Hand-over after the visit to a pipeline and power-line inspection company

They need a hydrogen-powered tiltrotor drone: a fixed-wing aircraft that takes off and lands upright. Their sites have no runway, and their battery drones turn back too early. They want 60 a year.

What it must do
- Carry a 5 kg payload for 2 hours at 15 m/s or faster.
- Hover for 2 minutes in total per flight, with 30% more lift in hand than the loaded weight.
- Weigh 18 kg without payload.
- Run on 48 V, like their chargers, and hover on 4.7 kW.
- Fly with or without the payload, with no ballast to move.
- Survive 3 g in gusts and in landings.

What it must fit
- Their pods bolt up under the belly with four M4 screws on a 70 mm square and hang 220 mm deep. They need 12 V at 1.5 A, Ethernet and a trigger line.
- Their depots fill hydrogen at 35 MPa.
- Span up to 3.7 m and length up to 3.2 m, for the depot.
- Taken apart, no piece may exceed 3.2 x 1.1 m, for the van. Two people put it together in the field with hand tools, and one person must be able to move it, assembled, to its take-off spot.

Safety and surroundings
- They fly in dry weather only.
- Leaked hydrogen must not collect inside, and a leak must shut off the supply without the pilot.

Our side
We are a small workshop for sheet, wood, machined and printed parts. We cannot laminate composite skins, and 60 a year does not justify hard moulds.

**Design reasoning**

**The weight that everything has to carry**

The brief asks for 18 kg empty. My weight list comes to 21.1 kg, plus 1.2 kg of leads and hoses. I therefore size for 22.3 + 5 = 27.3 kg, which is 268 N in hover and 803 N at 3 g.

**Which rotors tilt**

Four 559 mm propellers stand on two cross tubes 1600 mm apart, 478 mm either side of the middle. Their discs clear the wing by over 200 mm and the fuselage by about 80 mm.

Tilting all four needs a second servo and set of bearings. Cruise takes about 1 kW, an estimate still to be tested, while two rotors already absorb 2.3 kW in hover. So only the front pair tilts, and the rear pair stops in cruise.

A servo for each front arm would let one rotor stay up while the other goes forward. One shaft carries both arms instead.

**A stack for cruise, a battery for hover**

With 508 mm propellers and lighter motors, at 26.9 kg, hover would take about 5.0 kW, over the 4.7 allowed. With 559 mm it takes 5.0 x 508 / 559 x (27.3 / 26.9)^1.5 = 4.65 kW at equal efficiency. Fuel cells for all of that would weigh about 10 kg, at 2.5 kg for each 1.2 kW. One 1.2 kW stack covers cruise, and a 1.6 kg, 12-cell battery of 5.5 Ah covers hover. With 80% of its charge used and 25 A coming from the stack, it lasts 5.5 x 0.8 x 60 / 80 = 3.3 minutes.

A 6 litre cylinder at 35 MPa holds 0.14 kg of hydrogen. At 33 kWh/kg and half converted, that is 2.3 kWh, or about 2.2 hours.

The cylinder, 152 mm across, sets the fuselage's width: the girders stand 158 mm apart. The long tail puts the battery in the nose, and the payload hangs midway between the tubes. By estimate the balance lies 28 mm ahead of there when empty and 28 x 22.3 / 27.3 = 23 mm with payload.

**Letting hydrogen out**

A 76 mm roof opening and side vents stay open, which dry weather allows. One sensor sits under the roof by the regulator, the other in the stack's air duct. Either closes a valve that also shuts without current. The relief device vents down a 6 x 1 mm stainless pipe, whose wall carries 35 x 5 / 2 = 88 MPa against a yield of about 205.

**Strength without laminate**

A formed shell stiff enough to be the fuselage's beam would be heavy. The beam is therefore two lattice girders and a floor, all 3 mm plywood, with 10 mm spruce longerons. The ASA shell round it is 0.7 mm. Behind the rear tube that shell, backed by foam, carries the tail by itself.

Wing skins start as 0.3 mm ASA sheet, bonded all over to polystyrene cores that keep them from buckling. A plywood spar with 3 x 3 mm carbon caps takes the bending.

A 30 x 1.2 mm tube of 7075 joins the wings. At 3 g it carries about 200 N m at the root. Across its screw hole, 30 mm further out, 188 N m gives about 295 MPa against a yield of 503, before the local peak at the hole's edge.

**Turning the front shaft**

The 30 x 1.5 mm shaft runs in two 6807 ball bearings in milled side plates. Thrust passes through its axis, so the servo has to hold only the rotors' weight, about 0.6 N m, and side forces. I allow 20 N at each propeller, 103 mm up: 4.1 N m. The sum of 4.7 N m compares with 5 rated and 12.7 peak, and 90 degrees take 2 s at 45 degrees/s. The 20 N is a guess, to be measured before release.

Equal 40 mm arms and a link keep the ratio at 1:1. At either end of travel the lever is 28 mm, so peak torque puts 449 N in the link. It acts 101 mm above the floor on a seat whose end bolts are 116 mm apart: 390 N a bolt, passed to frame and web by plywood blocks. There is no brake; steel-sleeved stops stand 2 degrees past each end.

Peeled shims under the arm sockets take up the error of the glued fuselage and leave 0.05 mm of end play.

**Rotors and arms**

The front rotors carry 69 N each in hover. At a propeller efficiency of 0.7 that takes 2.2 N m, against 2.4 rated. At 100 N it takes 3.2, against a peak of 3.6. The 0.7 is assumed, so both torques need a bench measurement. A motor 6 mm shorter, with 2 rated and a peak of 3, would fall short of both.

Each arm is a 25 x 1 mm aluminium tube. At 100 N, the most that can reach its cross-bolt holes is 100 x 298.5 mm = 30 N m, which is about 82 MPa against a yield of 276. The peak and fatigue at the holes are not worked out yet.

**Flaps, ailerons and tail surfaces**

The ruddervator is the hardest to move. At 25 m/s, with a hinge coefficient of 0.4, it needs 0.652 x 0.092² x 383 x 0.4 = 0.85 N m. Its servo is rated at 1.5 and works through equal 32 mm arms.

**Standing over the pod**

Skids would be simpler, but one person has to move 27 kg alone, so it rolls. A bent 7075 strip, 60 x 5 mm, carries the main wheels and, unloaded, leaves about 275 mm under the belly. By estimate, still to be tested, it springs about 75 mm at the wheels at 3 g, which lowers the pod by about 45. At 3 g each wheel takes 247 N, so the pad's edge sees 247 x 304.5 / 250 = 301 MPa. Even if all of that bending reached the bolt holes just inside, it would be 301 x 60 / 49 = 369 MPa, against a yield of 503. From a level hover, though, the main wheels touch first. Alone at 3 g they take 402 N each, up to 369 x 402 / 247 = 601 MPa, so the strip must be made thicker or wider. The strip is bent cold in its hard temper, so the inside radius is 50 mm: the outer fibre stretches 5 / 105 = 4.8%, against about 8% at break.

**Sixty a year without hard moulds**

- Skins are vacuum-formed and routed. The fuselage and nose are split down the middle and have 1.5 degrees of draft at crown and belly.
- Frames, ribs and spars are laser-cut plywood, so they are flat and locate by slots and tabs.
- Control surfaces are ASA sheet, folded hot.
- Hard points, the air duct and the arming plug's bracket are printed.
- Side plates, hubs and crank are milled; arm sockets and axles are turned.
- Foam cores are bought ready cut. Motors, servos, stack, cylinder, wheels and radios are bought too.

**Leads and hoses**

Heavy leads follow the floor's left edge and most light ones the right. Battery current passes a 150 A fuse and an outside arming plug, then a 60 A fuse for each rotor on the power board. At 100 N a rotor draws about 26 x (100 / 67)^1.5 = 47 A, which its fuse carries. In a short that fuse needs about (60 / 150)^2 = 16% of the heat that blows the 150 A one, and at 600 A the rotor's 2.5 mm2 leads warm by only 29 K in 0.1 s. That it blows first is to be tested on the bench. Rotor leads enter the shafts through grommets, with slack at the front for the tilt. Plugs in each arm's root mate as the arm slides home. Their flat lets arms change places only diagonally, between rotors that turn the same way. The hydrogen hose is clipped along the right girder.

A swapped rotor signal or servo plug could crash the aircraft onto someone. On the flight controller those plugs are therefore keyed, each to its own socket, and so are the in-line plugs of servos and tail. The rotors' supply plugs all carry the same 48 V, so a swap there does no harm.

**Building and servicing it**

The beam is slotted together and bonded, then the two shells close over it, and wing joiner and tail rods are bonded in. Landing gear, cross tubes and nose follow, then equipment through the roof and nose openings, arms, wings and tail, covers, and propellers last.

In the field one screw holds each wing and tail panel. Two pinch screws and a cross bolt hold each arm. Each surface servo comes out through a taped window.

**Against the brief**

- 5 kg payload: to be tested in flight. Its bolts and sockets: met, with four M4 on a 70 mm square, 12 V fused at 2 A for 1.5, Ethernet and trigger. Pod depth: at the pod's middle, about 260 mm of room for 220 standing; to be tested in a 3 g landing, which leaves only about 230. Nose-up, each 100 mm further aft costs 15, so I ask the buyer for the pod's length; a long one needs longer gear legs.
- 2 hours at 15 m/s or faster: to be tested; about 2.2 hours at 17 m/s expected.
- 2 minutes of hover: to be tested; 3.3 calculated.
- 30% lift reserve: to be tested; 100 / 69 gives 45% at the front rotors.
- 18 kg empty: missed, 22.3 kg. Formed sheet and aluminium tube cost this. I know no cheap way to shed 4.3 kg, so I ask the buyer: will 22.3 kg do?
- 48 V: the battery has 44.4 V nominal and 50.4 full; whether their chargers stop there must be asked. 4.7 kW in hover: to be tested; 4.65 calculated, which leaves only 0.05 to spare.
- No ballast: to be tested by weighing; about 5 mm of shift.
- 3 g: missed by the gear if the main wheels land alone. The joiner stays below yield on paper, but the peak and fatigue at its screw hole must be worked out; the whole airframe is to be tested.
- Span 3.34 m of 3.7 and length 2.83 m of 3.2: met. Largest piece 2.83 x 0.93 m, across the fixed joiner, of 3.2 x 1.1: met.
- Two people with hand tools: to be tested. One person to move it: to be tested; it rolls, but the tail wheels do not swivel, so turning it means lifting about 100 N at the tail.
- 35 MPa filling: met; cylinder and regulator are both specified for 35. Venting and leak shut-off: to be tested.
- No laminated skins or hard moulds: met; only the fuselage's seams take a strip of glass tape. The hours for 60 a year: to be tested.

Weak spots that stay open: thin skins dent easily; can the buyer live with that? A blown rotor fuse would drop the aircraft, but without these fuses a short could burn a rotor's leads, or blow the 150 A fuse and stop all four rotors. A parachute, or flying clear of people, has to be settled with the buyer. Other like plugs can still be swapped, so they must be marked, and the controls are checked before flight. The battery tray slides about 32 mm, which moves the balance by only 2 mm.

design.py (build123d, millimetres) builds the pieces and their assembly, and ends with product, the parts list, where each made piece names the folder of its shop programs. Its other words: bodies: what moves as one, the first standing still; joins: how the copies of a body hold; joints: a tree, each at 0 in the pose drawn; loops: pins that close a linkage; cables: drawn only; order: each copy with the way it comes from, and how far; show: about six seconds of the product at work; yearly: how many are made in a year; spec: the ratings, loads, sizes and flows of such a product; drives: what moves each axis; tools: tool points with their payload; balances: it walks, flies, swims or balances. Part 1 of 5:

FILE: design.py
"""Hydrogen tiltrotor VTOL aircraft: two tilting front rotors, two fixed rear rotors, V-tail and tail-wheel gear.

Aircraft axes: x toward the left wing, y aft, z up, from the middle between the two cross tubes. STAND sets it on its wheels.
"""
import math
from bisect import bisect
from functools import cache
from itertools import accumulate

from build123d import *


SHELL_WALL, NOSE_WALL, COVER_WALL = 0.7, 0.95, 0.6
# Wing, tail and control surfaces are skins bonded all over to foam cores: the flat sheets and the formed walls
SKIN_SHEETS, SKIN_WALLS, SURFACE_SHEET = {"wing": 0.3, "tail": 0.5}, {"wing": 0.28, "tail": 0.45}, 0.3
GLUE, SEAM, COVER_GAP = 0.12, 0.08, 0.15  # bond line, half the joint between two skins, room under a cover
LEAN = 1.5  # draft at the crown, the belly and the sides of the nose cover
CORE_WALL = 6  # the foam round the channels that lighten a core
TAPE_W, TAPE_T, SEAM_FLAT = 20, 0.2, 0.65  # glass tape behind the fuselage's seams; what crosses a seam is cut flat to clear it

# ---- Fuselage. A row: station, half width, belly, crown, height of the widest line, fullness above and below it
NOSE_TIP, NOSE_SEAM, TAIL_END = -1218, -835, 1613
NOSE_ROWS = [(NOSE_TIP, 9, -58, -40, -49, 2.2, 2.2), (-1214, 22, -72, -24, -49, 2.2, 2.2), (-1204, 37, -88, -3, -48, 2.2, 2.3),
             (-1180, 57, -107, 29, -46, 2.3, 2.5), (-1130, 82, -128, 71, -44, 2.6, 2.8), (-1060, 103, -143, 104, -42, 3.2, 3.1),
             (-980, 115, -150, 123, -42, 4.2, 3.4), (-900, 120, -151, 130, -42, 5.4, 3.6), (NOSE_SEAM, 121, -150, 131, -42, 5.9, 3.6)]
BODY_ROWS = [(NOSE_SEAM, 120, -150, 131, 0, 4.5, 4.5), (-740, 120, -146, 134, 0, 4.5, 4.5), (-520, 120, -136, 141, 0, 4.5, 4.5),
             (-200, 120, -128, 148, 0, 4.5, 4.5), (-40, 120, -125, 148, 0, 4.5, 4.5), (200, 119, -120, 133, 0, 4.5, 4.5),
             (520, 114, -110, 120, 0, 4.5, 4.5), (720, 110, -98, 114, 0, 4.5, 4.5), (880, 110, -79, 103, 0, 4.5, 4.5),
             (1000, 97, -60, 93, 12, 4.3, 4.3), (1130, 82, -34, 87, 26, 4, 4), (1260, 70, -14, 82, 36, 3.8, 3.8),
             (1450, 58, 10, 78, 45, 3.5, 3.5), (1560, 51, 25, 76, 51, 3.2, 3.2), (1598, 44, 31, 73, 52, 3, 3), (TAIL_END, 28, 41, 66, 53, 2.6, 2.6)]
# A cover: the front and rear end of its lower edge (y, z), and how far the opening's sill lies above each
COVERS = {"nose": ((-1240, -17), (-870, -33), 18, 18), "front": ((-733, 74), (-168, 141), 24, 3),
          "rear": ((158, 124), (747, 74), 3, 22), "centre": ((-66, 136), (46, 133), 0, 0)}
COVER_LAP, OPENING_R, ANCHOR_HOLE = 16, 10.5, 6
LATCH_Y = {"nose": -990, "front": -476, "rear": 486}
SPINE_X, SPINE_DEPTH, TONGUE = 45, 12, 12  # two spines stiffen a hatch, and their tongues hook under the roof ahead of it
CENTRE_HALF, ROOF_HOLE_Y, ROOF_HOLE_D = 53, -11, 76
ANTENNA_YS, ANTENNA_WINDOW = (-804, 806), 30
VENT_GROUPS, VENT_PITCH, VENT_W, VENT_SLANT = ((395, 0, 68), (538, 1, 68), (672, 7, 58)), 23, 9, 22  # a group: y, z, length of its four slots
PEEP, PEEP_OFFSET = (16, 12), (15, 41)  # the small windows above and below each side plate
ARMING_AT, ARMING_WINDOW, ARMING_SCREWS = (169, -8), (32, 16), 22  # in the left side, screwed to a bracket on the rear wing frame
# The wall may thin where the sheet is drawn round the stub and over the tail's end: corner and size of each zone
THINNED_WALL, THINNED = 0.44, [((72, -325, 45), (56, 650, 100)), ((100, 270, 50), (40, 50, 50)), ((-3, 1603, 20), (60, 20, 70))]
# Holes in the belly (x, y)
PURGE_AT, RELIEF_AT, PORT_HOLE = (30, 715), (30, -222), 8  # the purge hose's hole is a drain in the right half
PAYLOAD_SOCKETS_AT = (30, -66)  # the payload's supply on the right, its data on the left
AERIAL_AT, AERIAL_HOLE = (30, 122), 6.5  # one in each half
AERIAL, PAYLOAD_SOCKET = [(16, 3), (8, 42)], [(13, 2), (8, 7)]  # diameter and length of their parts outside the skin
SEAM_TAPES = {"Belly seam tape": (-1, -830, 1540), "Front roof seam tape": (1, -180, -52), "Rear roof seam tape": (1, 30, 172), "Tail seam tape": (1, 828, 1540)}  # crown or belly, from, to

# ---- Frame
PLY, THICK_PLY, STUB_RIB_T = 3, 6, 4
FLOOR_TOP, FLOOR_HALF, FLOOR_FROM, FLOOR_TO = -73, 70, -1045, 690
FLOOR_WINDOWS = [(-1020, -862, 45), (-680, -502, 52), (-484, -275, 52), (-260, -231, 52), (-213, -172, 52), (-78, 34, 52), (52, 92, 36), (108, 134, 52), (196, 264, 60), (314, 354, 60), (410, 650, 60)]  # from, to, half width
FLOOR_PORTS = [(0, -105, 52, 28), (38, -156, 28, 20), (0, 158, 36, 24), (43, 161, 18, 32), (0, 289, 52, 34), (0, 394, 56, 18), (0, 666, 56, 18)]  # smaller windows: x to either side, y, width, length
FLOOR_TABS, FLOOR_TAB_L = (-730, -630, -440, -290, -90, 90, 230, 450, 610), 30
# Two lattice girders, the floor and the longerons make the fuselage's beam. The frames hook into notches in the girders, and the longerons lock them there
GIRDER_X, GIRDER_TOP, GIRDER_LAP, GIRDER_BAR, GIRDER_POST = 79, 62, 6, 6, 10  # inner face, upper edge, depth of a notch, width of a diagonal and of a post
GIRDER_CHORDS, GIRDER_KINK = (-64, 52), (700, 750)  # the windows' lower and upper edge; where the lower edge rises with the belly
LONGERON, RING_DEPTH, NOSE_FLANGE, REAR_SILL = 10, 20, 12, -58
DOUBLER_L, DOUBLER_H, DOUBLER_TAB = 64, 66, 20
WING_FRAMES = {"Front wing frame": (-140, 78, 128), "Rear wing frame": (138, 82, 106)}  # station, and the height of the tabs that carry the root ribs
SADDLE_YS, SADDLE_HALF, NUT_PLATE_T = (-566, -345), 50, 4
# Under the floor, with cheeks up the girders to a height: they carry the battery, the tilt servo's torque, the main gear and the fuel cell
BELLY_WEBS = {"Nose web": (-1030, None), "Servo web": (-692, -55), "Gear web": (-493, 0), "Front stack web": (379, -50), "Rear stack web": (678, -50)}
YOKE_T, YOKE_TENON, COLLAR_D, COLLAR_FLANGE = 12, 20, 34, 42  # the yoke holds the cylinder's neck fore and aft, in a rubber collar
CLIP_AT, CLIP_W, CLIP_YS = 71.5, 14, (-620, -430, -290, -100, 70)  # clips hold the leads down along both edges of the floor

# ---- Wing
ROOT_X, WING_Z, INCIDENCE, DROOP, WING_LENGTH = 137, 87, 1.2, 1.2, 1532
ROOT_LE, ROOT_TE, LE_SWEEP, TE_SWEEP = -286, 291, 6.4, 2
TIP_CORNER, TIP_ROUND, EDGE = 110, 30, 1.4  # EDGE: half the thickness of a trailing edge
WING_SIDES = {1: (0.33, 52, 41, 14), -1: (0.22, 18, 14, 4)}  # place of the crest, its height at root and tip, height at the hinge
FLAP_CHORD = 64
RIB_XS, SPAR_Y, SPAR_END = (330, 1414), -26, 1470
# Foam cores: from, to, ahead of the spar (-1) or behind it (1), and the number of channels
WING_CORES = {"inner nose": (0, 1, -1, 2), "inner box": (0, 1, 1, 3), "outer nose": (1, 2, -1, 2), "outer box": (1, 2, 1, 3), "tip": (2, 3, 0, 3)}
SPAR_CAPS = {"wing": 3, "tail": 1}  # depth of the carbon strips on a spar's edges, which carry its bending
JOINER_AT, JOINER_D, JOINER_WALL, JOINER_HALF = (-52, 100), 30, 1.2, 465
SOCKET_D, SOCKET_BORE, SOCKET_L = 32, 30.4, 336  # drawn tube 32 x 0.8: the play is more than both tubes stray
# Where the joiner bears, at each end of the socket, a block ties the socket to the spar and a rib: its inner face and thickness
SOCKET_BLOCKS, BLOCK_RIM = {"Inner socket block": (PLY + 0.1, THICK_PLY), "Outer socket block": (RIB_XS[0] - 12.1, 12)}, 10
LOCATOR_AT, LOCATOR_D, LOCATOR_HALF = (104, 96), 10, 165
CONNECTOR_AT, CONNECTOR = (30, 102), (24, 12)
WING_SCREW_X, WING_SCREW_HOLE, WING_SCREW_SEAT = 167, 22, 26  # the screw is threaded into its well, and its end pins socket and joiner
PITOT_X, PITOT_Y, PITOT_MAST = 1100, 30, 45  # 480 outboard of the propeller's disc

# ---- Tail
TAIL_X, TAIL_Z, DIHEDRAL, TAIL_LENGTH, TAIL_TE = 83, 75, 32, 696, 1603
TAIL_LEAD = [(-70, 1116), (0, 1154), (127, 1220), (372, 1298), (TAIL_LENGTH, 1388)]
TAIL_THICK, RUDDER_CHORD = (19, 9, 7), 92  # half thickness at the root, the tip and the hinge
TAIL_RODS = {"Tail rod": (1345, 12, 1.5, 215), "Tail pin": (1455, 8, 1, 40)}  # station, diameter, wall, reach into the panel
ROD_DEPTH, TAIL_RIB_X, TAIL_CABLE_Y = 85, 208, 1400
VEE_BAR, VEE_REACH, VEE_CROTCH = 16, 66, 30  # the solid V that joins the two tail rods: its bars, their length and the radius between them
TAIL_SCREW_X, TAIL_SCREW_HOLE, TAIL_SCREW_SEAT, TAIL_WELL_W = 18, 16, 13.5, 19

# ---- Control surfaces: start and length along the hinge, notches from the middle (the first takes the horn)
SURFACES = {"Flap": (55, 616, (-90, -265, 90, 265)), "Aileron": (674, 730, (-105, -315, 105, 315)), "Ruddervator": (44, 652, (-215, -295, 0, 215, 295))}
NOSE_R, HEEL_R, HINGE_WIRE, HINGE_GAP, REAR_SPAR_AT = 3, 1.3, 1.5, 3.7, 10
REAR_SPAR_T = {"wing": 2, "tail": PLY}
SURFACE_RIB_L, SURFACE_RIB_T = 26, 2  # a rib on each side of a notch carries hinge wire and horn
NOTCH_W, NOTCH_PLAY, NOTCH_L, LUG = 3, 0.2, 15, 2.5
# The window through which a servo is changed, from the end of its arm: unscrewed, the servo slides outboard out of its rib and drops through
SERVO_BAY, SERVO_BAY_AT, SERVO_LAP, SERVO_COVER_T = (52, 64), (12, -10), 6, 0.5
SERVO_SLACK = 42  # the room behind its case, where the lead lies in a loop
SERVO_TAPE = {"wing": 0.06, "tail": 0.22}  # under its cover; the thicker tape takes up the curve of the tail
HORN, PUSHROD = 32, 110  # servo arm and horn are equal, so the surface follows the servo one to one
# A servo: case length, width, depth below and height above the ears, axis from the near end, hole pitches, hole, arm length and thickness, arm thread
SERVO = (40, 20, 27, 10, 10, 48, 10, 3.4, HORN, 3, 3)  # standard servo face
ROD_END = {3: (6, 4.5, 12, 7.9, 21, 10, 6.5), 4: (7, 5.2, 14, 9.5, 24, 12, 7.8)}  # ball width, eye width, eye, ball, length, thread depth, shank

TUBE_Y, ROTOR_X = 800, 478
SHAFT_D, SHAFT_WALL, SHAFT_HALF, SHAFT_CABLE_X, GROMMET_HOLE = 30, 1.5, 150, 50, 15
SHAFT_END_D, ARM_PLAY = 29.7, 0.25  # the shafts' ends are turned to fit; an arm has more play in its socket than drawn tube strays
ARM_D, ARM_WALL, ARM_FROM, ARM_TO = 25, 1, 152, 535
FRONT_SIDE, REAR_SIDE = 120, 110
PLATE, PLATE_T, PLATE_SCREWS, SPIGOT_D, SPIGOT_L = 64, 4, 48, 53, 6.5
TILT_BEARING, SEAT_GRIP = (35, 47, 7), 0.02  # ball bearing 6807 and its interference
HUB_D, HUB_RECESS, SET_SCREW_X, SOCKET_BOLT_X = 44, 48, 119.5, 141  # set screw and cross bolt clock the sockets and let them come off
# Under each socket's flange a laminated shim is peeled to the fuselage as built, from 1.6 to as little as 0.3, and the set screw passes through a slot
HUB_END, SHIM_ROOM, SHIM_D, END_PLAY, SLOT_TO = FRONT_SIDE + PLATE_T, 1, 39, 0.05, SET_SCREW_X + 1
SOCKET_FROM, SOCKET_FLANGE, SOCKET_STEP, SOCKET_TO = 116, HUB_END + SHIM_ROOM, 160, 186
COUPLING_X, COUPLING_L, COUPLING_AF, COUPLING_EAR, PINCH_AT, SLIT = 173, 26, 35, 27.5, 23, 1.6
CROSS_BOLT_X = COUPLING_X + COUPLING_L / 4
# An arm plugs in as it slides home: the guide in its root holds three plugs, and a keyed carrier in the shaft's end their sockets
MATE_X, CARRIER_FROM, NOSE_D, KEY_FLAT, MATE_PLAY = 164, 136, 20.4, 8.4, 0.3
CONTACT_D, SOCKET_CONTACT_L, PLUG_CONTACT_L, PIN_L, PINS = 5.5, 14, 8, 10, {"Bullet": 4, "Signal": 2.5}
CONTACTS = {1: (5.3, 3.4), -1: (5.3, -3.4), 0: (-5.3, 0)}  # plus, minus and signal, clear of both cross bolts
CRANK, CRANK_T, CRANK_X, CRANK_HUB, CRANK_LEAN, TILT_LINK = 40, 12, -14, 39, 45, 85
STOP_R, STOP_ANGLE, STOP_LUG, STOP_L, CRANK_PLAY = 34, 62.4, 10, 12, 0.3  # the stops stand 2 degrees past each end
TILT_SERVO = (66, 30, 50, 10, 15, 78, 18, 4.4, CRANK, 4, 4)
SEAT_X, SEAT_T, SEAT_BEND, SEAT_FROM, SEAT_TO, SEAT_FOOT, SEAT_BOLTS = -18, 3, 4, -836, -690, 12, (-820, -750, -704)
SEAT_BLOCK, SEAT_BLOCK_HOLE = (32, 23.8, 12), 4.5  # under the floor, the seat's end bolts pass through two blocks on the front frame and the servo web

# ---- Rotors
CLAMP_X, CLAMP_Y, CLAMP_H, CLAMP_T, CLAMP_GAP, MOTOR_PLATE_T = 34, 17, 18, 6, 0.5, 3
CLAMP_DOWEL = (3, 8)  # through the inner upper clamp into the arm, so that the motor stands upright
MOTOR_D, MOTOR_H, MOTOR_BOLTS = 66, 56, 30  # four M4 on a 30 circle
ADAPTER_D, ADAPTER_H, STUD_L, PROP_HUB = 24, 19, 40, 14  # propeller seat M8
ADAPTER_BOLTS, ADAPTER_FOOT = 18, 5
BLADE = [(9, 20, 11, 22), (30, 25, 8, 27), (60, 45, 6, 26), (94, 55, 5, 21), (143, 50, 4, 15), (198, 37, 3, 12), (248, 25, 2, 10), (279.5, 14, 1.4, 9)]  # radius, chord, thickness, angle
ESC, ESC_X, PLUG, PLUG_X = (70, 18, 36), 385, (24, 8, 16), ROTOR_X

# ---- Landing gear
PITCH = 8.8  # nose up on the ground
WHEEL_D, WHEEL_W, RIM_D, HUB_W, WHEEL_Y, WHEEL_Z = 114, 32, 48, 28, -632, -445
WHEEL_BEARING = (6, 13, 5)  # ball bearing 686
BOW_Y, BOW_TOP, BOW_T, BOW_W, BOW_FOOT_W = -528, -142, 5, 60, 26
BOW_R = 10 * BOW_T  # inside the knees and ankles, which are bent cold in the hard temper
BOW_KNEE, BOW_X, BOW_ANGLE, BOW_BOLTS, AXLE_COLLAR = 126, 337, 51, (42, 18), 7
TAIL_WHEEL_D, TAIL_WHEEL_W, TAIL_WHEEL_X, TAIL_WHEEL_Y, TAIL_AXLE_D = 64, 20, 24, 1093, 5
STRUT_D, STRUT_TOP, SHOE_Z = 12, -54, -54
# A hard point inside the belly: station, half width, half length, top, half the screw pitches, thread
HARD_POINTS = {"Gear hard point": (BOW_Y, 56, 35, -122, BOW_BOLTS, 5), "Payload hard point": (0, 45, 45, -113, (35, 35), 4),
               "Tail gear hard point": (TAIL_WHEEL_Y - 3, 29, 25, -28, (22, 16), 4)}
BACKING = (18, 54, 3)  # the main gear's bolts go through its hard point and two backing plates into lock nuts
TAIL_HOOPS = {"Front tail hoop": TAIL_WHEEL_Y - 31, "Rear tail hoop": TAIL_WHEEL_Y + 22}  # against both ends of the tail gear's hard point
PAYLOAD_WEB_Y = 41  # two webs hang the payload's hard point from the girders

# ---- Power plant and avionics
CYLINDER_D, CYLINDER_L, CYLINDER_Y, CYLINDER_Z, NECK_D, NECK_L = 152, 430, -672, 15, 30, 16
SADDLE_PAD, STRAP_YS, STRAP_W = 4, (-530, -385), 25
REGULATOR_D, REGULATOR_L, PORTS_AT, OUTLET_L, GAUGE_PORT = 38, 38, 20, 12, 22  # its body; its side ports from the neck, its outlet, and the face of its high-pressure port
RELIEF_D, RELIEF_WALL, RELIEF_L, RELIEF_DROP, RELIEF_GRIP = 6, 1, 136, 26, 12  # the pipe bears 42 MPa; its fitting's mouth below the cylinder's axis, and its depth in it
RELIEF_TOP, PRESSURE_SENSOR = CYLINDER_Z - RELIEF_DROP + RELIEF_GRIP, (14, 30)
HOSE_D, HOSE_CLIP_YS, HOSE_Z = 6, (-120, 60, 230), GIRDER_TOP - 5  # the supply hose runs along the top of the right girder
STACK, STACK_Y, STACK_X, STACK_FEET, MOUNT_H, FAN_T = (120, 260, 152), 530, -7, (45, 136), 15, 25
DUCT_FROM, DUCT_TO, DUCT_LOW, DUCT_WALL = 338, 728, -42, 0.9
BATTERY, BATTERY_Y, TRAY_L, TRAY_SLOT_X = (90, 160, 60), -952, 180, 58
POWER_BOARD, POWER_Y, POWER_HOLES = (120, 100), 230, (54, 44)
FLIGHT_BOARD, FLIGHT_Y, FLIGHT_HOLES = (120, 84), 334, (55, 37)  # both boards lie under the rear hatch
POWER_SOCKETS = {"plus": (8, 41), "minus": (37, 41), "right rear rotor": (48, 22), "left rear rotor": (48, 6), "right front rotor": (48, -10), "left front rotor": (48, -26),
                 "tilt servo": (-54, -28), "valve": (-54, -13), "radio": (-54, -4), "payload": (-54, 6), "flight controller": (-54, 24), "link": (-30, -44), "servo regulator": (38, -43)}
FLIGHT_SOCKETS = {"servo supply": (0, -35), "left wing": (53, -15), "right wing": (-53, -15), "left tail": (53, 14), "right tail": (-53, 14),
                  "supply": (-41, -35), "right rear rotor": (-28, -35), "left rear rotor": (-18, -35), "right front rotor": (18, -35), "left front rotor": (28, -35),
                  "gas sensor": (41, -35), "receiver": (-40, 36), "pitot": (-25, 36), "link": (-3, 36), "radio": (16, 36), "fuel cell": (28, 36), "pilot": (40, 36),
                  "duct sensor": (43, 27), "payload": (30, 27), "compass": (-41, 27), "tank": (23, -25)}
TERMINAL_PINS = (5, 2.54, 1.5)  # rows, pitch and hole of a press-fit terminal with an M6 stud
BOARD_T, STANDOFF_H, PAD_H, PADS_AT = 1.6, 10, 8, (40, 32)
RADIO, RADIO_Y, RECEIVER, RECEIVER_Y, PILOT, PILOT_Y = (100, 64, 22), 72, (72, 46, 16), -105, (34, 20, 9), -150
SERVO_REGULATOR, SERVO_REGULATOR_Y = (55, 40, 18), 158
FUSE, FUSE_AT, FUSE_HOLES, FUSE_FOOT = (26, 84, 24), (38, -778), 30, 6  # next to the battery
CELL_FUSE, CELL_FUSE_AT = (14, 40, 16), (355, -6)  # just ahead of the stack, on the left girder
ROTOR_FUSE, ROTOR_FUSE_X = (20, 12, 10), 24  # on the power board, each beside its rotor's socket
# One hydrogen sensor sits at the roof's highest point, just downstream of the regulator (x, z); the other in the duct, which all air from bay and stack passes (y, z)
GAS_SENSOR, GAS_SENSOR_AT, DUCT_SENSOR_AT, DUCT_LEAD_Y = (30, 14, 12), (-26, 136), (STACK_Y, 40), 368
COMPASS, COMPASS_Z = (22, 16, 6), 66  # on the front tail hoop, 0.8 m from the power board

LOW, HIGH = (Align.CENTER, Align.CENTER, Align.MIN), (Align.CENTER, Align.CENTER, Align.MAX)
BOTH = (1, -1)


def sin(degrees):
    return math.sin(math.radians(degrees))


def cos(degrees):
    return math.cos(math.radians(degrees))


def tan(degrees):
    return math.tan(math.radians(degrees))


def corners(x, y):
    return [(a * x, b * y) for a in BOTH for b in BOTH]


def facing(origin, z_dir, x_dir=None):
    return Plane(origin=origin, x_dir=x_dir, z_dir=z_dir).location


def seen_from(frame, point):
    return (frame.inverse() * Pos(point)).position


STAND = Pos(0, 0, WHEEL_D / 2 + WHEEL_Y * sin(PITCH) - WHEEL_Z * cos(PITCH)) * Rot(-PITCH, 0, 0)
TAIL_WHEEL_Z = (TAIL_WHEEL_D / 2 - STAND.position.Z + TAIL_WHEEL_Y * sin(PITCH)) / cos(PITCH)
STUB = Pos(0, 0, WING_Z) * Rot(-INCIDENCE, 0, 0)
WING = Pos(ROOT_X, 0, WING_Z) * Rot(0, DROOP, 0) * Rot(-INCIDENCE, 0, 0)
TAIL = Pos(TAIL_X, 0, TAIL_Z) * Rot(0, -DIHEDRAL, 0)
WING_HINGE = Pos(0, ROOT_TE - FLAP_CHORD, WING_SIDES[1][3] - NOSE_R) * Rot(0, 0, TE_SWEEP)
TAIL_HINGE = Pos(0, TAIL_TE - RUDDER_CHORD, TAIL_THICK[2] - NOSE_R)
SERVO_Y = -TUBE_Y + TILT_LINK
STOPS = [(-TUBE_Y + way * STOP_R * sin(STOP_ANGLE), -STOP_R * cos(STOP_ANGLE)) for way in BOTH]
RING_FRAMES = {"Front frame": NOSE_SEAM, "Tilt frame": -TUBE_Y + DOUBLER_L / 2, "Stack frame": TUBE_Y - DOUBLER_L / 2 - PLY, "Rear frame": TUBE_Y + DOUBLER_L / 2}
LONGERON_FROM, LONGERON_TO = RING_FRAMES["Front frame"], RING_FRAMES["Rear frame"] + PLY
BOX_HALF, SILL = GIRDER_X + PLY + 0.1, FLOOR_TOP - PLY - 0.1  # the frames' window, which the girders and the floor fill
LONGERON_AT = (BOX_HALF + LONGERON / 2, GIRDER_TOP - LONGERON / 2)
YOKE_Y = CYLINDER_Y + CYLINDER_L - NECK_L / 2
TAIL_BULKHEADS = {"Front tail bulkhead": TAIL_RODS["Tail rod"][0] - VEE_BAR / 2 - 0.1 - PLY, "Rear tail bulkhead": TAIL_RODS["Tail rod"][0] + VEE_BAR / 2 + 0.1}
CONE_CORES = {"Front cone core": (LONGERON_TO, TAIL_HOOPS["Front tail hoop"]), "Rear cone core": (TAIL_HOOPS["Rear tail hoop"] + PLY, TAIL_BULKHEADS["Front tail bulkhead"])}


# ======== The fuselage's form
def between(rows, station):
    """The row at any station, on curves that pass through the given rows and never overshoot them."""
    rates = [[(v - u) / (b[0] - a[0]) for u, v in zip(a, b)] for a, b in zip(rows, rows[1:])]
    slopes = [rates[0], *([2 * p * q / (p + q) if p * q > 0 else 0 for p, q in zip(a, b)] for a, b in zip(rates, rates[1:])), rates[-1]]
    k = min(max(bisect([r[0] for r in rows], station) - 1, 0), len(rows) - 2)
    h = rows[k + 1][0] - rows[k][0]
    t = (station - rows[k][0]) / h
    return [(1 + 2 * t) * (1 - t) ** 2 * a + t * (1 - t) ** 2 * h * p + t * t * (3 - 2 * t) * b + t * t * (t - 1) * h * q
            for a, b, p, q in zip(rows[k], rows[k + 1], slopes[k], slopes[k + 1])]


def stations(first, last, count):
    return [first + (last - first) * k / count for k in range(count + 1)]


def body_stations():
    return stations(NOSE_SEAM - 8, TAIL_END - 90, 46)


def hull_row(station, nose=False):
    return between(NOSE_ROWS if nose else BODY_ROWS, station)


def hull_points(station, nose):
    """Evenly spaced points on the left half of a section, from the crown to the belly, each with its outward normal."""
    _, half, belly, crown, mid, above, below = hull_row(station, nose)
    points = []
    for high, power, way in ((crown - mid, above, 1), (mid - belly, below, -1)):
        out = [sin(t) ** (2 / power) for t in stations(0, 90, 200)]
        lean = tan(LEAN) * high if nose and way > 0 else 0
        fine = [((half - lean * rise) * s, mid + way * (high - tan(LEAN) * half * s) * rise) for s, rise in zip(out, out[::-1])]
        run = [0, *accumulate(map(math.dist, fine, fine[1:]))]
        quarter = [(Vector(0, station, fine[0][1]), Vector(0, 0, way))]
        for s in stations(0, run[-1], 8)[1:-1]:
            k = bisect(run, s) - 1
            start, end = (Vector(x, station, z) for x, z in fine[k:k + 2])
            along = (end - start).normalized()
            quarter.append((start + along * (s - run[k]), Vector(-along.Z, 0, along.X) * way))
        points += quarter + [(Vector(half, station, mid), Vector(1, 0, 0))] if way > 0 else quarter[::-1]
    return points


def hull_curve(station, inset=0.0, nose=False, length=0):
    """The left half of a section, inset square to the skin; with a length, what stays clear of the skin that far aft."""
    points = []
    for (point, normal), (ahead, _), (behind, _) in zip(*(hull_points(station + step, nose) for step in (0, -0.5, 0.5))):
        flare = (behind - ahead).dot(normal)
        points.append(point - normal * (inset * math.hypot(1, flare) + max(0, -flare * length)))
    ways = [Vector(way, 0, -tan(LEAN)).normalized() * (points[i] - points[i + way]).length for way, i in ((1, 0), (-1, -1))]
    return Edge.make_spline(points, ways, parameters=list(range(len(points))), scale=False)


def shut(curve, *points):
    """A curve closed by straight lines from its end through the points back to its start."""
    ends = [curve @ 1, *points, curve @ 0]
    return Wire([curve, *(Edge.make_line(a, b) for a, b in zip(ends, ends[1:]))])


@cache
def hull(inset=0.0, nose=False, half=False):
    """The fuselage or the nose, running a little past the seam between them. A half reaches past the centre plane with a drafted skirt."""
    if nose:
        places = [NOSE_TIP + inset + (NOSE_SEAM - 24 - NOSE_TIP - inset) * t ** 1.8 for t in stations(0, 1, 20)] + [NOSE_SEAM + past for past in (-10, -PLY, 0, 4, 8)]
    else:
        places = body_stations() + [TAIL_END - max(left, inset) for left in (50, 24, 10, 4, 0)]
    curves = [hull_curve(y, inset, nose) for y in places]
    if half:
        return Solid.make_loft([shut(c, c @ 1 + Vector(-6, 0, -0.5), c @ 0 + Vector(-6, 0, 0.5)) for c in curves])
    return Solid.make_loft([Wire([c, c.mirror(Plane.YZ)]) for c in curves])


def crossing(curve, axis, value):
    """Where along a curve one coordinate, which only rises or only falls, has a value."""
    low, high = 0, 1
    rising = tuple(curve @ 1)[axis] > tuple(curve @ 0)[axis]
    for _ in range(22):
        mid = (low + high) / 2
        low, high = (mid, high) if (tuple(curve @ mid)[axis] < value) == rising else (low, mid)
    return mid


def on_skin(y, z, nose=False):
    """A place on the left skin, its z axis outward and its x axis down the section."""
    here, behind = (hull_curve(y + step, 0, nose) for step in (0, 1))
    t = crossing(here, 2, z)
    return facing(here @ t, (here % t).cross(behind @ t - here @ t), here % t)


def hull_height(x, y, way, inset=0.0):
    """The height of the roof (way 1) or the belly (way -1) at a place beside the seam."""
    half = hull_curve(y, inset).trim(*((0, 0.45) if way > 0 else (0.55, 1)))
    return (half @ crossing(half, 0, x)).Z


def on_belly(x, y):
    """A place in the middle of the belly's skin, its z axis inward."""
    left, right, ahead, behind = (Vector(x + dx, y + dy, hull_height(abs(x + dx), y + dy, -1, SHELL_WALL / 2)) for dx, dy in ((4, 0), (-4, 0), (0, -4), (0, 4)))
    return facing((left + right) / 2, (left - right).cross(behind - ahead), left - right)


@cache
def between_seams():
    """What lies clear of the seam tapes at the crown and the belly."""
    with BuildPart() as part:
        with BuildSketch(Plane.YZ):
            with BuildLine():
                crown, belly = (Spline(*[(y, (hull_curve(y, SHELL_WALL + SEAM_FLAT) @ end).Z) for y in body_stations()]) for end in (0, 1))
                Line(crown @ 0, belly @ 0)
                Line(crown @ 1, belly @ 1)
            make_face()
        extrude(amount=130, both=True)
    return part.part


def cover_frame(name):
    """A cover's coordinates: y along its lower edge, from the front end."""
    (y0, z0), (y1, z1), *_ = COVERS[name]
    return Pos(0, y0, z0) * Rot(math.degrees(math.atan2(z1 - z0, y1 - y0)), 0, 0)


def cover_length(name):
    return math.dist(*COVERS[name][:2])


@cache
def latch_place(name):
    """The middle of the lap between a cover and the left skin, where its screw sits."""
    (y0, z0), (y1, z1), sill0, sill1 = COVERS[name]
    t = (LATCH_Y[name] - y0) / (y1 - y0)
    return on_skin(LATCH_Y[name], z0 + (z1 - z0) * t + (sill0 + (sill1 - sill0) * t) * 0.53, name == "nose")


def opening(name):
    """The opening under a cover, seen from the side (y, z)."""
    sill0, sill1 = COVERS[name][2:]
    end = cover_length(name) - COVER_LAP
    points = [(cover_frame(name) * Pos(0, y, z)).position for y, z in ((COVER_LAP, sill0), (end, sill1), (end, 220), (COVER_LAP, 220))]
    with BuildSketch() as sketch:
        Polygon(*[(p.Y, p.Z) for p in points], align=None)
        fillet(sketch.vertices(), OPENING_R)
    return sketch.sketch


def side_windows(left):
    """Vents, tube holes and windows in the fuselage's side (y, z)."""
    with BuildSketch() as sketch:
        for y, z, length in VENT_GROUPS:
            with Locations([(y + VENT_PITCH * (k - 1.5), z) for k in range(4)]):
                SlotOverall(length, VENT_W, rotation=90 + VENT_SLANT)
        for way in BOTH:
            with Locations((way * TUBE_Y, 0)):
                Circle(SPIGOT_D / 2 + 0.5)
            with Locations([(way * (TUBE_Y + PEEP_OFFSET[0] - 3), up * PEEP_OFFSET[1]) for up in BOTH]):
                RectangleRounded(*PEEP, 3.5)
        if left:
            with Locations(ARMING_AT):
                RectangleRounded(*ARMING_WINDOW, 3.5)
    return sketch.sketch


def roof_windows():
    """The round opening over the wing and the antennas' windows (x, y)."""
    with BuildSketch() as sketch:
        with Locations((0, ROOF_HOLE_Y)):
            Circle(ROOF_HOLE_D / 2 + 1)
        with Locations([(0, y) for y in ANTENNA_YS]):
            RectangleRounded(ANTENNA_WINDOW, ANTENNA_WINDOW, 3.5)
    return sketch.sketch


PLATE_HOLES = [(way * TUBE_Y + y, z) for way in BOTH for y, z in corners(PLATE_SCREWS / 2, PLATE_SCREWS / 2)]


def belly_hole(x, y, d):
    return facing((x, y, hull_row(y)[2] - 2), (0, 0, -1)), d, 12


def jig_holes():
    """The slanted and belly holes of both halves, as on the left: a place outside the skin with z pointing away from it, diameter and depth."""
    holes = [(latch_place(name) * Pos(0, 0, 2), ANCHOR_HOLE, 8) for name in ("front", "rear")]
    for y, d in [(y, d + 0.5) for y, d, *_ in TAIL_RODS.values()] + [(TAIL_CABLE_Y, 8)]:
        holes.append((TAIL * facing((-5, y, 0), (1, 0, 0)), d, 45))
    belly = [(dx, y + way * dy, thread + 0.5) for y, _, _, _, (dx, dy), thread in HARD_POINTS.values() for way in BOTH]
    belly += [(*PURGE_AT, PORT_HOLE), (*PAYLOAD_SOCKETS_AT, PORT_HOLE), (*AERIAL_AT, AERIAL_HOLE)]
    return holes + [belly_hole(*hole) for hole in belly]


def arming_screws():
    """The places of the arming plug's two screws on the skin."""
    return [on_skin(*ARMING_AT) * Pos(0, way * ARMING_SCREWS, 0) for way in BOTH]


def left_holes():
    """The holes that only the left half has: for the relief pipe and the arming plug's screws."""
    return [belly_hole(*RELIEF_AT, PORT_HOLE)] + [(place * Pos(0, 0, 2), 3.4, 8) for place in arming_screws()]


# ======== The form of wing and tail
def foil_curve(row, inset=0.0, base=0.0):
    """One side of an aerofoil: an elliptic nose to the crest, a curve down to the hinge line, and straight on to the trailing edge."""
    x, lead, trail, crest_at, crest, hinge_chord, hinge, edge = row
    top, joint = lead + crest_at * (trail - lead), trail - hinge_chord
    lead, trail, crest, hinge, edge = lead + inset, trail - inset, crest - inset, hinge - inset, edge - inset
    fall = (edge - hinge) / (trail - joint)
    points = [(top - (top - lead) * cos(t), base + (crest - base) * sin(t)) for t in stations(0, 90, 8)]
    points += [(top + (joint - top) * t, crest + (hinge - crest) * t * t * (3 - 2 * t) + fall * (joint - top) * t * t * (t - 1)) for t in stations(0, 1, 6)[1:]]
    points += [(joint + (trail - joint) * t, hinge + (edge - hinge) * t) for t in (0.5, 1)]
    ways = [Vector(0, 0, (crest - base) * math.pi / 16), Vector(0, 1, fall) * (trail - joint) / 2]
    return Edge.make_spline([Vector(x, y, z) for y, z in points], ways, parameters=list(range(len(points))), scale=False)


def quarter_round(distance, radius):
    """How much of a rounded end's full size is left at a distance from the end."""
    return math.sqrt(1 - (1 - min(distance / radius, 1)) ** 2)


def wing_row(x, side):
    """The wing's section at x from the root; side 1 is the upper skin, -1 the lower."""
    crest_at, root, tip, hinge = WING_SIDES[side]
    left = WING_LENGTH + 1.5 - x
    lead = ROOT_LE + x * tan(LE_SWEEP) + TIP_CORNER * (1 - quarter_round(left, TIP_CORNER))
    full = quarter_round(left, TIP_ROUND)
    crest = root + (tip - root) * x / WING_LENGTH
    return (x, lead, ROOT_TE + x * tan(TE_SWEEP), crest_at, EDGE + (crest - EDGE) * full, FLAP_CHORD, EDGE + (hinge - EDGE) * full, EDGE)


def tail_row(x, side=1):
    root, tip, hinge = TAIL_THICK
    left = TAIL_LENGTH + 1.5 - x
    lead = between(TAIL_LEAD, x)[1] + 30 * (1 - quarter_round(left, 40))
    full = quarter_round(left, 10)
    return (x, lead, TAIL_TE, 0.28, EDGE + (root + (tip - root) * x / TAIL_LENGTH - EDGE) * full, RUDDER_CHORD, EDGE + (hinge - EDGE) * full, EDGE)


PANELS = {"wing": (wing_row, WING_LENGTH, WING_HINGE, ("Flap", "Aileron")), "tail": (tail_row, TAIL_LENGTH, TAIL_HINGE, ("Ruddervator",))}


def panel_stations(length):
    return stations(-8, length - 130, round(length / 45)) + [length - left for left in (96, 69, 48, 32, 20, 12, 6.5, 2.5, 0)]


@cache
def panel(kind, side, room=False):
    """One side of a panel, crest up, running a little past the root. The room inside it reaches past the chord plane."""
    row_at, length, *_ = PANELS[kind]
    wires = []
    for x in panel_stations(length):
        if room:
            curve = foil_curve((x - 0.2 * x / length, *row_at(x, side)[1:]), SKIN_WALLS[kind], -0.1)
            wires.append(shut(curve, curve @ 1 + Vector(0, 0.4, -4 - (curve @ 1).Z), curve @ 0 + Vector(0, -0.4, -3.9)))
        else:
            curve = foil_curve(row_at(x, side), 0, SEAM)
            wires.append(shut(curve, Vector(x, (curve @ 1).Y, SEAM)))
    return Solid.make_loft(wires)


def foil_wire(upper, lower, inset=0.0):
    top, bottom = foil_curve(upper, inset), foil_curve(lower, inset).mirror(Plane.XY)
    return Wire([top, bottom, Edge.make_line(top @ 1, bottom @ 1)])


def skin_height(kind, x, y, side, inset=None):
    """The height of what lies an inset under a panel's outside; without one, of its inner face less the bond line."""
    curve = foil_curve(PANELS[kind][0](x, side), SKIN_WALLS[kind] + GLUE if inset is None else inset)
    return side * (curve @ crossing(curve, 1, y)).Z


def stub_row(x, side, inset=0.0):
    """The wing root's stub on the fuselage, which flares into the side, most of all below."""
    _, lead, trail, crest_at, crest, hinge_chord, hinge, edge = wing_row(0, side)
    inward = ROOT_X - 1 - x - 0.4 * inset
    flare, blend = 0.1 * inward + 0.003 * inward ** 2, 32 * math.tanh((max(inward, 0) / 30) ** 2)
    rise = (0.02 * inward, 0.3 * flare, 0.25 * flare + 0.2 * blend) if side > 0 else [0.03 * inward + blend] * 3
    return (x, lead - 0.08 * inward - 0.35 * blend, trail + flare + 0.7 * blend, crest_at, crest + rise[0], hinge_chord, hinge + rise[1], edge + 0.6 + rise[2])


@cache
def stub(inset=0.0):
    places = [ROOT_X - inward for inward in (-4, 1, 7, 13, 19, 25, 32, 42, 56, 76, 100 + inset)]
    return Solid.make_loft([foil_wire(stub_row(x, 1, inset), stub_row(x, -1, inset), inset) for x in places]).moved(STUB)


def servo_place(kind, surface):
    """In hinge coordinates: where a surface's servo arm ends along the hinge, and its axis (y, z)."""
    start, length, notches = SURFACES[surface]
    drop = PANELS[kind][2].position.Z if kind == "tail" else 0
    return start + length / 2 + notches[0] + NOTCH_W / 2, -math.sqrt(PUSHROD ** 2 - drop ** 2), -drop


def servo_bay(kind, surface):
    """The middle of a servo's window, on the panel's chord plane."""
    hinge, (x, y, _) = PANELS[kind][2], servo_place(kind, surface)
    return Pos(0, 0, -hinge.position.Z) * hinge * Pos(x, y) * Pos(SERVO_BAY_AT)


def servo_cover_place(kind, surface):
    """A flat cover on the nearly flat lower skin, its z axis inward."""
    def below(x, y):
        point = (servo_bay(kind, surface) * Pos(x, y)).position
        return Vector(point.X, point.Y, skin_height(kind, point.X, point.Y, -1, 0))

    long, wide = (size / 2 + SERVO_LAP for size in SERVO_BAY)
    along, across = below(long, 0) - below(-long, 0), below(0, wide) - below(0, -wide)
    seat = facing(below(0, 0), along.cross(across), along)
    lowest = min(seen_from(seat, below(side * long, y)).Z for side in BOTH for y in (-wide, 0, wide))
    return seat * Pos(0, 0, lowest - SERVO_TAPE[kind] - SERVO_COVER_T)


def skin_cuts(kind, side, left=True):
    """What is routed out of a left panel's skin (x, y): the bay of the control surfaces, the screw's hole above, the servos' windows below."""
    _, length, hinge, surfaces = PANELS[kind]
    flat = Pos(0, 0, -hinge.position.Z) * hinge
    start, end = SURFACES[surfaces[0]][0] - 2, sum(SURFACES[surfaces[-1]][:2]) + (2 if kind == "wing" else 20)
    with BuildSketch() as sketch:
        with Locations(flat * Pos((start + end) / 2, 60 - HINGE_GAP)):
            RectangleRounded(end - start, 120, 1.6)
        if side > 0:
            with Locations((WING_SCREW_X - ROOT_X, JOINER_AT[0] + 1) if kind == "wing" else (TAIL_SCREW_X, TAIL_RODS["Tail rod"][0])):
                Circle((WING_SCREW_HOLE if kind == "wing" else TAIL_SCREW_HOLE) / 2)
        else:
            with Locations([servo_bay(kind, surface) for surface in surfaces]):
                RectangleRounded(*SERVO_BAY, 5)
            if kind == "wing" and left:
                with Locations((PITOT_X, PITOT_Y)):
                    Circle(3)
    return sketch.sketch


def pitot_place():
    """On the lower skin, its z axis inward."""
    ahead, behind = (Vector(PITOT_X, PITOT_Y + dy, skin_height("wing", PITOT_X, PITOT_Y + dy, -1, -GLUE)) for dy in (-4, 4))
    return facing((ahead + behind) / 2, Vector(1, 0, 0).cross(behind - ahead), (1, 0, 0))


# ======== Formed skins and covers
@cache
def body_room(wall=SHELL_WALL):
    return hull(wall, half=True) + stub(wall)


def thinning():
    with BuildPart() as part:
        for corner, size in THINNED:
            with Locations(corner):
                Box(*size, align=Align.MIN)
        add(body_room(THINNED_WALL), mode=Mode.INTERSECT)
    return part.part


@cache
def fuselage_shell():
    with BuildPart() as part:
        add(hull(half=True))
        add(stub())
        with Locations((SEAM, NOSE_SEAM + SEAM, 0)):
            Box(ROOT_X - 1 - SEAM, 2600, 400, align=(Align.MIN, Align.MIN, Align.CENTER), mode=Mode.INTERSECT)
        add(body_room(), mode=Mode.SUBTRACT)
        add(thinning(), mode=Mode.SUBTRACT)
        for name in ("front", "rear"):
            extrude(Plane.YZ.offset(-1) * opening(name), 150, dir=(1, 0, 0), mode=Mode.SUBTRACT)
        extrude(Plane.XY.offset(90) * roof_windows(), 70, dir=(0, 0, 1), mode=Mode.SUBTRACT)
        with Locations([facing((115, y, z), (1, 0, 0)) for y, z in PLATE_HOLES]):
            Cylinder(2.25, 30, mode=Mode.SUBTRACT)
        for place, d, depth in jig_holes():
            with Locations(place):
                Cylinder(d / 2, depth, align=HIGH, mode=Mode.SUBTRACT)
    return part.part


def make_fuselage_half(left):
    with BuildPart() as part:
        add(fuselage_shell())
        extrude(Plane.YZ.offset(95) * side_windows(left), 30, dir=(1, 0, 0), mode=Mode.SUBTRACT)
        if left:
            for place, d, depth in left_holes():
                with Locations(place):
                    Cylinder(d / 2, depth, align=HIGH, mode=Mode.SUBTRACT)
        else:
            mirror(about=Plane.YZ, mode=Mode.REPLACE)
    return part.part


def make_nose_half(left):
    with BuildPart() as part:
        add(hull(0, True, True))
        with Locations((SEAM, NOSE_SEAM - SEAM, 0)):
            Box(200, 500, 400, align=(Align.MIN, Align.MAX, Align.CENTER), mode=Mode.INTERSECT)
        add(hull(NOSE_WALL, True, True), mode=Mode.SUBTRACT)
        extrude(Plane.YZ.offset(-1) * opening("nose"), 150, dir=(1, 0, 0), mode=Mode.SUBTRACT)
        with Locations(latch_place("nose")):
            Cylinder(ANCHOR_HOLE / 2, 8, mode=Mode.SUBTRACT)
        if not left:
            mirror(about=Plane.YZ, mode=Mode.REPLACE)
    return part.part


def cover_form(name, inset):
    return hull(inset, name == "nose").moved(cover_frame(name).inverse())


def cover_holes(name):
    """The places of a cover's two screws, in its own coordinates."""
    return [cover_frame(name).inverse() * sided(latch_place(name), side, "y") for side in BOTH]


def make_cover(name):
    with BuildPart() as part:
        add(cover_form(name, -COVER_GAP - COVER_WALL))
        Box(2 * CENTRE_HALF if name == "centre" else 300, cover_length(name), 250, align=(Align.CENTER, Align.MIN, Align.MIN), mode=Mode.INTERSECT)
        add(cover_form(name, -COVER_GAP), mode=Mode.SUBTRACT)
        if name == "centre":
            with Locations((0, ROOF_HOLE_Y - COVERS[name][0][0], 0)):
                Cylinder(ROOF_HOLE_D / 2, 60, mode=Mode.SUBTRACT)
        else:
            with Locations(cover_holes(name)):
                Cylinder(2.25, 8, mode=Mode.SUBTRACT)
    return part.part


def opening_end(name, along):
    """Where an end of a hatch's opening, given along the cover's lower edge, crosses the spines."""
    y = COVERS[name][0][0] + along
    for _ in range(3):
        y += along - seen_from(cover_frame(name), (0, y, hull_height(SPINE_X, y, 1))).Y
    return y

def make_hatch_spine(name):
    """Its sketch is the aircraft's y and z. It ends 10 more than a tongue's length short of the opening's rear end, so that the hatch slides aft to come off."""
    first, last = opening_end(name, COVER_LAP) + 1.5, opening_end(name, cover_length(name) - COVER_LAP) - TONGUE - 10
    top = [(y, hull_height(SPINE_X + PLY / 2, y, 1, GLUE - COVER_GAP)) for y in stations(first, last, 10)]
    root, tip = (hull_height(SPINE_X + PLY / 2, y, 1, SHELL_WALL + 0.3) for y in (first, first - TONGUE))
    with BuildSketch() as sketch:
        with BuildLine():
            upper, lower = Spline(*top), Spline(*[(y, z - SPINE_DEPTH) for y, z in top])
            Line(upper @ 1, lower @ 1)
            Polyline(upper @ 0, (first, root), (first - TONGUE, tip - 2), (first - TONGUE, tip - 7), lower @ 0)
        make_face()
    return flat(sketch.sketch, PLY)


def make_seam_tape(name):
    way, first, last = SEAM_TAPES[name]

    def section(y):
        seam, edge = (hull_height(x, y, way, SHELL_WALL + 0.08) for x in (0, TAPE_W / 2))
        line = [(-TAPE_W / 2, y, edge), (0, y, seam), (TAPE_W / 2, y, edge)]
        return Wire.make_polygon(line + [(x, y, z - way * TAPE_T) for x, y, z in line[::-1]])

    return Solid.make_loft([section(y) for y in stations(first, last, math.ceil((last - first) / 25))], ruled=True)


def make_cone_core(name):
    """A foam sleeve that fills out the tail cone between two frames."""
    first, last = CONE_CORES[name]
    with BuildPart() as part:
        add(hull(SHELL_WALL + GLUE))
        with Locations((0, (first + last) / 2, 0)):
            Box(300, last - first - 2 * GLUE, 300, mode=Mode.INTERSECT)
        add(between_seams(), mode=Mode.INTERSECT)
        curves = [hull_curve(y, CORE_WALL + 2) for y in (first - 1, last + 1)]
        add(Solid.make_loft([Wire([c, c.mirror(Plane.YZ)]) for c in curves]), mode=Mode.SUBTRACT)
    return part.part


def make_skin(kind, side, left):
    with BuildPart() as part:
        add(panel(kind, side))
        split(bisect_by=Plane.YZ, keep=Keep.TOP)
        add(panel(kind, side, True), mode=Mode.SUBTRACT)
        extrude(Plane.XY.offset(-1) * skin_cuts(kind, side, left), 70, dir=(0, 0, 1), mode=Mode.SUBTRACT)
        if side < 0:
            mirror(about=Plane.XY, mode=Mode.REPLACE)
        if not left:
            mirror(about=Plane.YZ, mode=Mode.REPLACE)
    return part.part


FAIRING_GAP = 0.8  # the panel stands clear of its fairing and bears on rod and pin alone
FAIRING_BED = Rot(0, 0, 50) * Rot(0, 90, 0) * Pos(FAIRING_GAP, -TAIL_RODS["Tail rod"][0], 0)  # the fairing lies on its rim, across the printer's bed


def make_tail_fairing(left):
    def sleeve(inset, first, last):
        rows = [(x, lead, trail + x * 0.15, at, crest - x * 0.06, chord, hinge - x * 0.05, edge + 0.8 - x * 0.04) for x, lead, trail, at, crest, chord, hinge, edge in map(tail_row, (first, last))]
        solid = Solid.make_loft([foil_wire(row, row, inset) for row in rows])
        trailing = solid.edges().filter_by(lambda e: e.bounding_box().size.X > 50).sort_by(Axis.Y)[-2:]
        return (solid if inset else solid.fillet(2.1, trailing)).moved(FAIRING_BED)

    with BuildPart() as part:
        add(sleeve(0, -FAIRING_GAP, -62))
        add(sleeve(1.4, 1, -64), mode=Mode.SUBTRACT)
        add(hull(-COVER_GAP).moved(FAIRING_BED * TAIL.inverse()), mode=Mode.SUBTRACT)
        if not left:
            mirror(about=Plane.YZ, mode=Mode.REPLACE)
    return part.part


# ======== Fuselage frame. Flat pieces lie on z = 0, and a bulkhead's sketch is the aircraft's x and z
def flat(sketch, thickness):
    with BuildPart() as part:
        extrude(sketch, thickness, dir=(0, 0, 1))
    return part.part


def frame_face(y, thickness, nose=False, inset=GLUE):
    """The room inside the skin over a bulkhead's thickness, less the bond line."""
    curve = hull_curve(y, inset + (NOSE_WALL if nose else SHELL_WALL), nose, thickness).moved(Pos(0, -y, 0))
    return Face(Wire([curve, curve.mirror(Plane.YZ)])).moved(Rot(-90, 0, 0))


def upward(face):
    return face if face.normal_at().Z > 0 else -face


def frame_blank(y, nose=False, top=None):
    """A bulkhead up to a height, or all of it, cut flat where it crosses the seam tapes."""
    crown, belly = ((hull_curve(y, SHELL_WALL + SEAM_FLAT, False, PLY) @ end).Z if not nose else way * 200 for end, way in zip((0, 1), BOTH))
    with BuildSketch() as sketch:
        add(upward(frame_face(y, PLY, nose)))
        with Locations((0, belly)):
            Rectangle(300, (crown if top is None else top) - belly, align=(Align.CENTER, Align.MIN), mode=Mode.INTERSECT)
    return sketch.sketch


def sill_of(y):
    return SILL if y < FLOOR_TO else REAR_SILL


def longeron_notches():
    with BuildSketch() as sketch:
        with Locations([(side * LONGERON_AT[0], LONGERON_AT[1]) for side in BOTH]):
            Rectangle(LONGERON + 0.2, LONGERON + 0.2)
    return sketch.sketch


def doubler_x(y):
    """The inner face of the doublers at the front or the rear tube."""
    return (FRONT_SIDE if y < 0 else REAR_SIDE - 0.2) - SHELL_WALL - GLUE - THICK_PLY


def make_ring_frame(y, tabs=None):
    _, _, belly, crown, *_ = hull_row(y)
    sill = sill_of(y)
    with BuildSketch() as sketch:
        add(frame_blank(y))
        if tabs:
            with Locations((0, sum(tabs) / 2)):
                Rectangle(2 * (ROOT_X - 1.2 - STUB_RIB_T), tabs[1] - tabs[0])
        with BuildSketch(mode=Mode.SUBTRACT) as window:
            with Locations((0, sill)):
                Rectangle(2 * BOX_HALF, crown - RING_DEPTH - sill, align=(Align.CENTER, Align.MIN))
            fillet(window.vertices().group_by(Axis.Y)[-1], 35 if y < FLOOR_TO else 15)
        if y < SERVO_Y:  # a post under the tilt servo's seat
            with Locations([(side * 40, (sill + belly) / 2 + 2) for side in BOTH]):
                SlotOverall(66, sill - belly - 30, mode=Mode.SUBTRACT)
        elif sill - belly > 40:
            with Locations((0, (sill + belly) / 2)):
                SlotOverall(130, sill - belly - 26, mode=Mode.SUBTRACT)
        add(longeron_notches(), mode=Mode.SUBTRACT)
        if y in RING_FRAMES.values():
            with Locations([(side * (doubler_x(y) + 10), 0) for side in BOTH]):  # for the doublers' tabs
                Rectangle(20.2, DOUBLER_TAB + 0.2, mode=Mode.SUBTRACT)
            leg = hull_row(y)[1] - BOX_HALF
            with Locations([(side * (BOX_HALF + leg / 2 - 1), z) for side in BOTH for z in (28, -34)]):
                SlotOverall(34, leg - 20, rotation=90, mode=Mode.SUBTRACT)
        else:
            with Locations([(side * (BOX_HALF + 18), -8) for side in BOTH]):
                SlotOverall(104, 18, rotation=90, mode=Mode.SUBTRACT)
    return flat(sketch.sketch, PLY)


def make_nose_frame():
    """The flange by which the nose is bonded to the front frame."""
    with BuildSketch() as sketch:
        add(frame_blank(NOSE_SEAM - PLY, True))
        add(upward(frame_face(NOSE_SEAM - PLY, PLY, True, NOSE_FLANGE)), mode=Mode.SUBTRACT)
    return flat(sketch.sketch, PLY)


def make_saddle_frame(y):
    """The front one takes the main gear's upward load and is solid under the floor."""
    with BuildSketch() as sketch:
        add(frame_blank(y, top=GIRDER_TOP + 10))
        with Locations([(side * (BOX_HALF + SADDLE_HALF) / 2, SILL) for side in BOTH]):
            Rectangle(BOX_HALF - SADDLE_HALF, 200, align=(Align.CENTER, Align.MIN), mode=Mode.SUBTRACT)
        with Locations((0, CYLINDER_Z)):
            Circle(CYLINDER_D / 2 + SADDLE_PAD, mode=Mode.SUBTRACT)
        add(longeron_notches(), mode=Mode.SUBTRACT)
        with Locations([(side * (BOX_HALF + 18), -8) for side in BOTH]):
            SlotOverall(104, 18, rotation=90, mode=Mode.SUBTRACT)
        if y != SADDLE_YS[0]:
            with Locations((0, -100)):
                SlotOverall(130, 32, mode=Mode.SUBTRACT)
    return flat(sketch.sketch, PLY)


def make_belly_web(name):
    y, cheeks = BELLY_WEBS[name]
    nose = y < NOSE_SEAM
    belly = hull_row(y, nose)[2]
    with BuildSketch() as sketch:
        add(frame_blank(y, nose, SILL if nose else cheeks))
        with Locations((0, SILL)):
            Rectangle(2 * BOX_HALF, 200, align=(Align.CENTER, Align.MIN), mode=Mode.SUBTRACT)
        if SILL - belly > 60:
            with Locations([(side * 38, (SILL + belly) / 2 + 3) for side in BOTH]):
                SlotOverall(62, SILL - belly - 32, mode=Mode.SUBTRACT)
        elif name == "Gear web":
            with Locations([(side * (BOX_HALF + 18), -36) for side in BOTH]):
                SlotOverall(52, 18, rotation=90, mode=Mode.SUBTRACT)
        elif name == "Front stack web":
            with Locations((0, (SILL + belly) / 2)):
                SlotOverall(70, 18, mode=Mode.SUBTRACT)
    return flat(sketch.sketch, PLY)


def make_girder():
    """Its sketch is the aircraft's y and z. Crossed diagonals take the shear either way; the bay over the main gear and the one at the fans are pierced plates."""
    (low, high), (front, tilt, stack, rear) = GIRDER_CHORDS, (y + PLY / 2 for y in RING_FRAMES.values())
    saddle, gear, *wing = (y + PLY / 2 for y in (SADDLE_YS[0], BELLY_WEBS["Gear web"][0], *(y for y, *_ in WING_FRAMES.values())))
    fans = (STACK_Y + 2 * FAN_YS[0] + GIRDER_POST, STACK_Y + 2 * FAN_YS[1] - GIRDER_POST)
    bays = [(tilt, saddle, 2), (gear, YOKE_Y - GIRDER_POST, 2), (YOKE_Y + GIRDER_POST, wing[0], 1), (*wing, 2), (wing[1], fans[0], 2), (fans[1], stack, 1)]
    notches = [*RING_FRAMES.values(), *SADDLE_YS, *(y for y, *_ in (*WING_FRAMES.values(), *BELLY_WEBS.values()) if y > NOSE_SEAM), *(way * PAYLOAD_WEB_Y - PLY / 2 for way in BOTH)]
    with BuildSketch() as sketch:
        Polygon((LONGERON_FROM, SILL - GIRDER_LAP), (GIRDER_KINK[0], SILL - GIRDER_LAP), (GIRDER_KINK[1], REAR_SILL - GIRDER_LAP), (LONGERON_TO, REAR_SILL - GIRDER_LAP),
                (LONGERON_TO, GIRDER_TOP), (LONGERON_FROM, GIRDER_TOP), align=None)
        for first, last, crosses in bays:
            bottom = low + sill_of(last) - SILL
            pitch, depth = (last - first - GIRDER_POST) / crosses, high - bottom
            with BuildSketch(mode=Mode.SUBTRACT) as windows:
                with Locations(((first + last) / 2, (bottom + high) / 2)):
                    Rectangle(pitch * crosses, depth)
                    with GridLocations(pitch, 1, crosses, 1):
                        for way in BOTH:
                            Rectangle(math.hypot(pitch, depth), GIRDER_BAR, rotation=way * math.degrees(math.atan2(depth, pitch)), mode=Mode.SUBTRACT)
                fillet(windows.vertices(), 2)
        with Locations([(way * TUBE_Y, 0) for way in BOTH]):
            SlotOverall(92, 46, rotation=90, mode=Mode.SUBTRACT)
        with Locations([((saddle + gear) / 2, z) for z in (-35, 23)]):
            Circle(20, mode=Mode.SUBTRACT)
        with Locations([(STACK_Y + y, STACK_Z + FAN_Z) for y in FAN_YS]):
            Circle(FAN / 2 - 4, mode=Mode.SUBTRACT)
        with Locations([(STACK_Y + y, low + 9) for y in FAN_YS]):
            SlotOverall(84, 18, mode=Mode.SUBTRACT)
        with Locations([(y + PLY / 2, sill_of(y)) for y in notches]):
            Rectangle(PLY + 0.2, 2 * GIRDER_LAP, align=(Align.CENTER, Align.MAX), mode=Mode.SUBTRACT)
        with Locations([(y, FLOOR_TOP - PLY / 2) for y in FLOOR_TABS]):
            Rectangle(FLOOR_TAB_L + 0.2, PLY + 0.2, mode=Mode.SUBTRACT)
        with Locations((YOKE_Y, 0)):
            Rectangle(YOKE_T + 0.2, YOKE_TENON + 0.2, mode=Mode.SUBTRACT)
    return flat(sketch.sketch, PLY)


def make_neck_yoke():
    end, tenon, horn, keel = GIRDER_X - 0.1, YOKE_TENON / 2, CYLINDER_Z + 10, CYLINDER_Z - COLLAR_D / 2 - 18
    half = [(COLLAR_D / 2 + 8, horn), (COLLAR_D / 2 + 25, tenon + 2), (end, tenon + 2), (end, tenon), (end + PLY, tenon), (end + PLY, -tenon), (end, -tenon), (end, -tenon - 2), (COLLAR_D / 2, keel)]
    with BuildSketch() as sketch:
        Polygon(*half, *[(-x, z) for x, z in half[::-1]], align=None)
        with Locations((0, CYLINDER_Z + 20)):
            SlotCenterToCenter(40, COLLAR_D + 0.2, rotation=90, mode=Mode.SUBTRACT)
        chamfer(sketch.vertices().group_by(Axis.Y)[-1].filter_by(lambda v: abs(v.X) < COLLAR_D / 2 + 1), 3)
    return flat(sketch.sketch, YOKE_T)


def make_tail_hoop(y):
    _, half, belly, crown, *_ = hull_row(y)
    with BuildSketch() as sketch:
        add(frame_blank(y))
        with Locations((0, (crown + belly) / 2 + 3)):
            RectangleRounded(2 * (half - RING_DEPTH) + 10, crown - belly - 2 * RING_DEPTH + 8, 32, mode=Mode.SUBTRACT)
        if y < TAIL_WHEEL_Y:  # the compass's tab
            with Locations((0, COMPASS_Z + 2)):
                RectangleRounded(COMPASS[0] + 2, COMPASS[1] + 8, 3)
    return flat(sketch.sketch, PLY)


def make_tail_bulkhead(y):
    with BuildSketch() as sketch:
        add(frame_blank(y))
        with Locations((0, 58)):  # for the servos' leads
            SlotOverall(50, 20, mode=Mode.SUBTRACT)
    return flat(sketch.sketch, PLY)


def make_saddle_pad():
    with BuildSketch() as sketch:
        Circle(CYLINDER_D / 2 + SADDLE_PAD)
        Circle(CYLINDER_D / 2, mode=Mode.SUBTRACT)
        Rectangle(2 * SADDLE_HALF, 100, align=(Align.CENTER, Align.MAX), mode=Mode.INTERSECT)
    return flat(sketch.sketch, THICK_PLY)


STACK_MOUNTS = [(STACK_X + x, STACK_Y + y) for x, y in corners(*STACK_FEET)]
SEAT_BOLT_X = SEAT_X + 18
FUSE_BOLTS = [(FUSE_AT[0], FUSE_AT[1] + way * FUSE_HOLES) for way in BOTH]
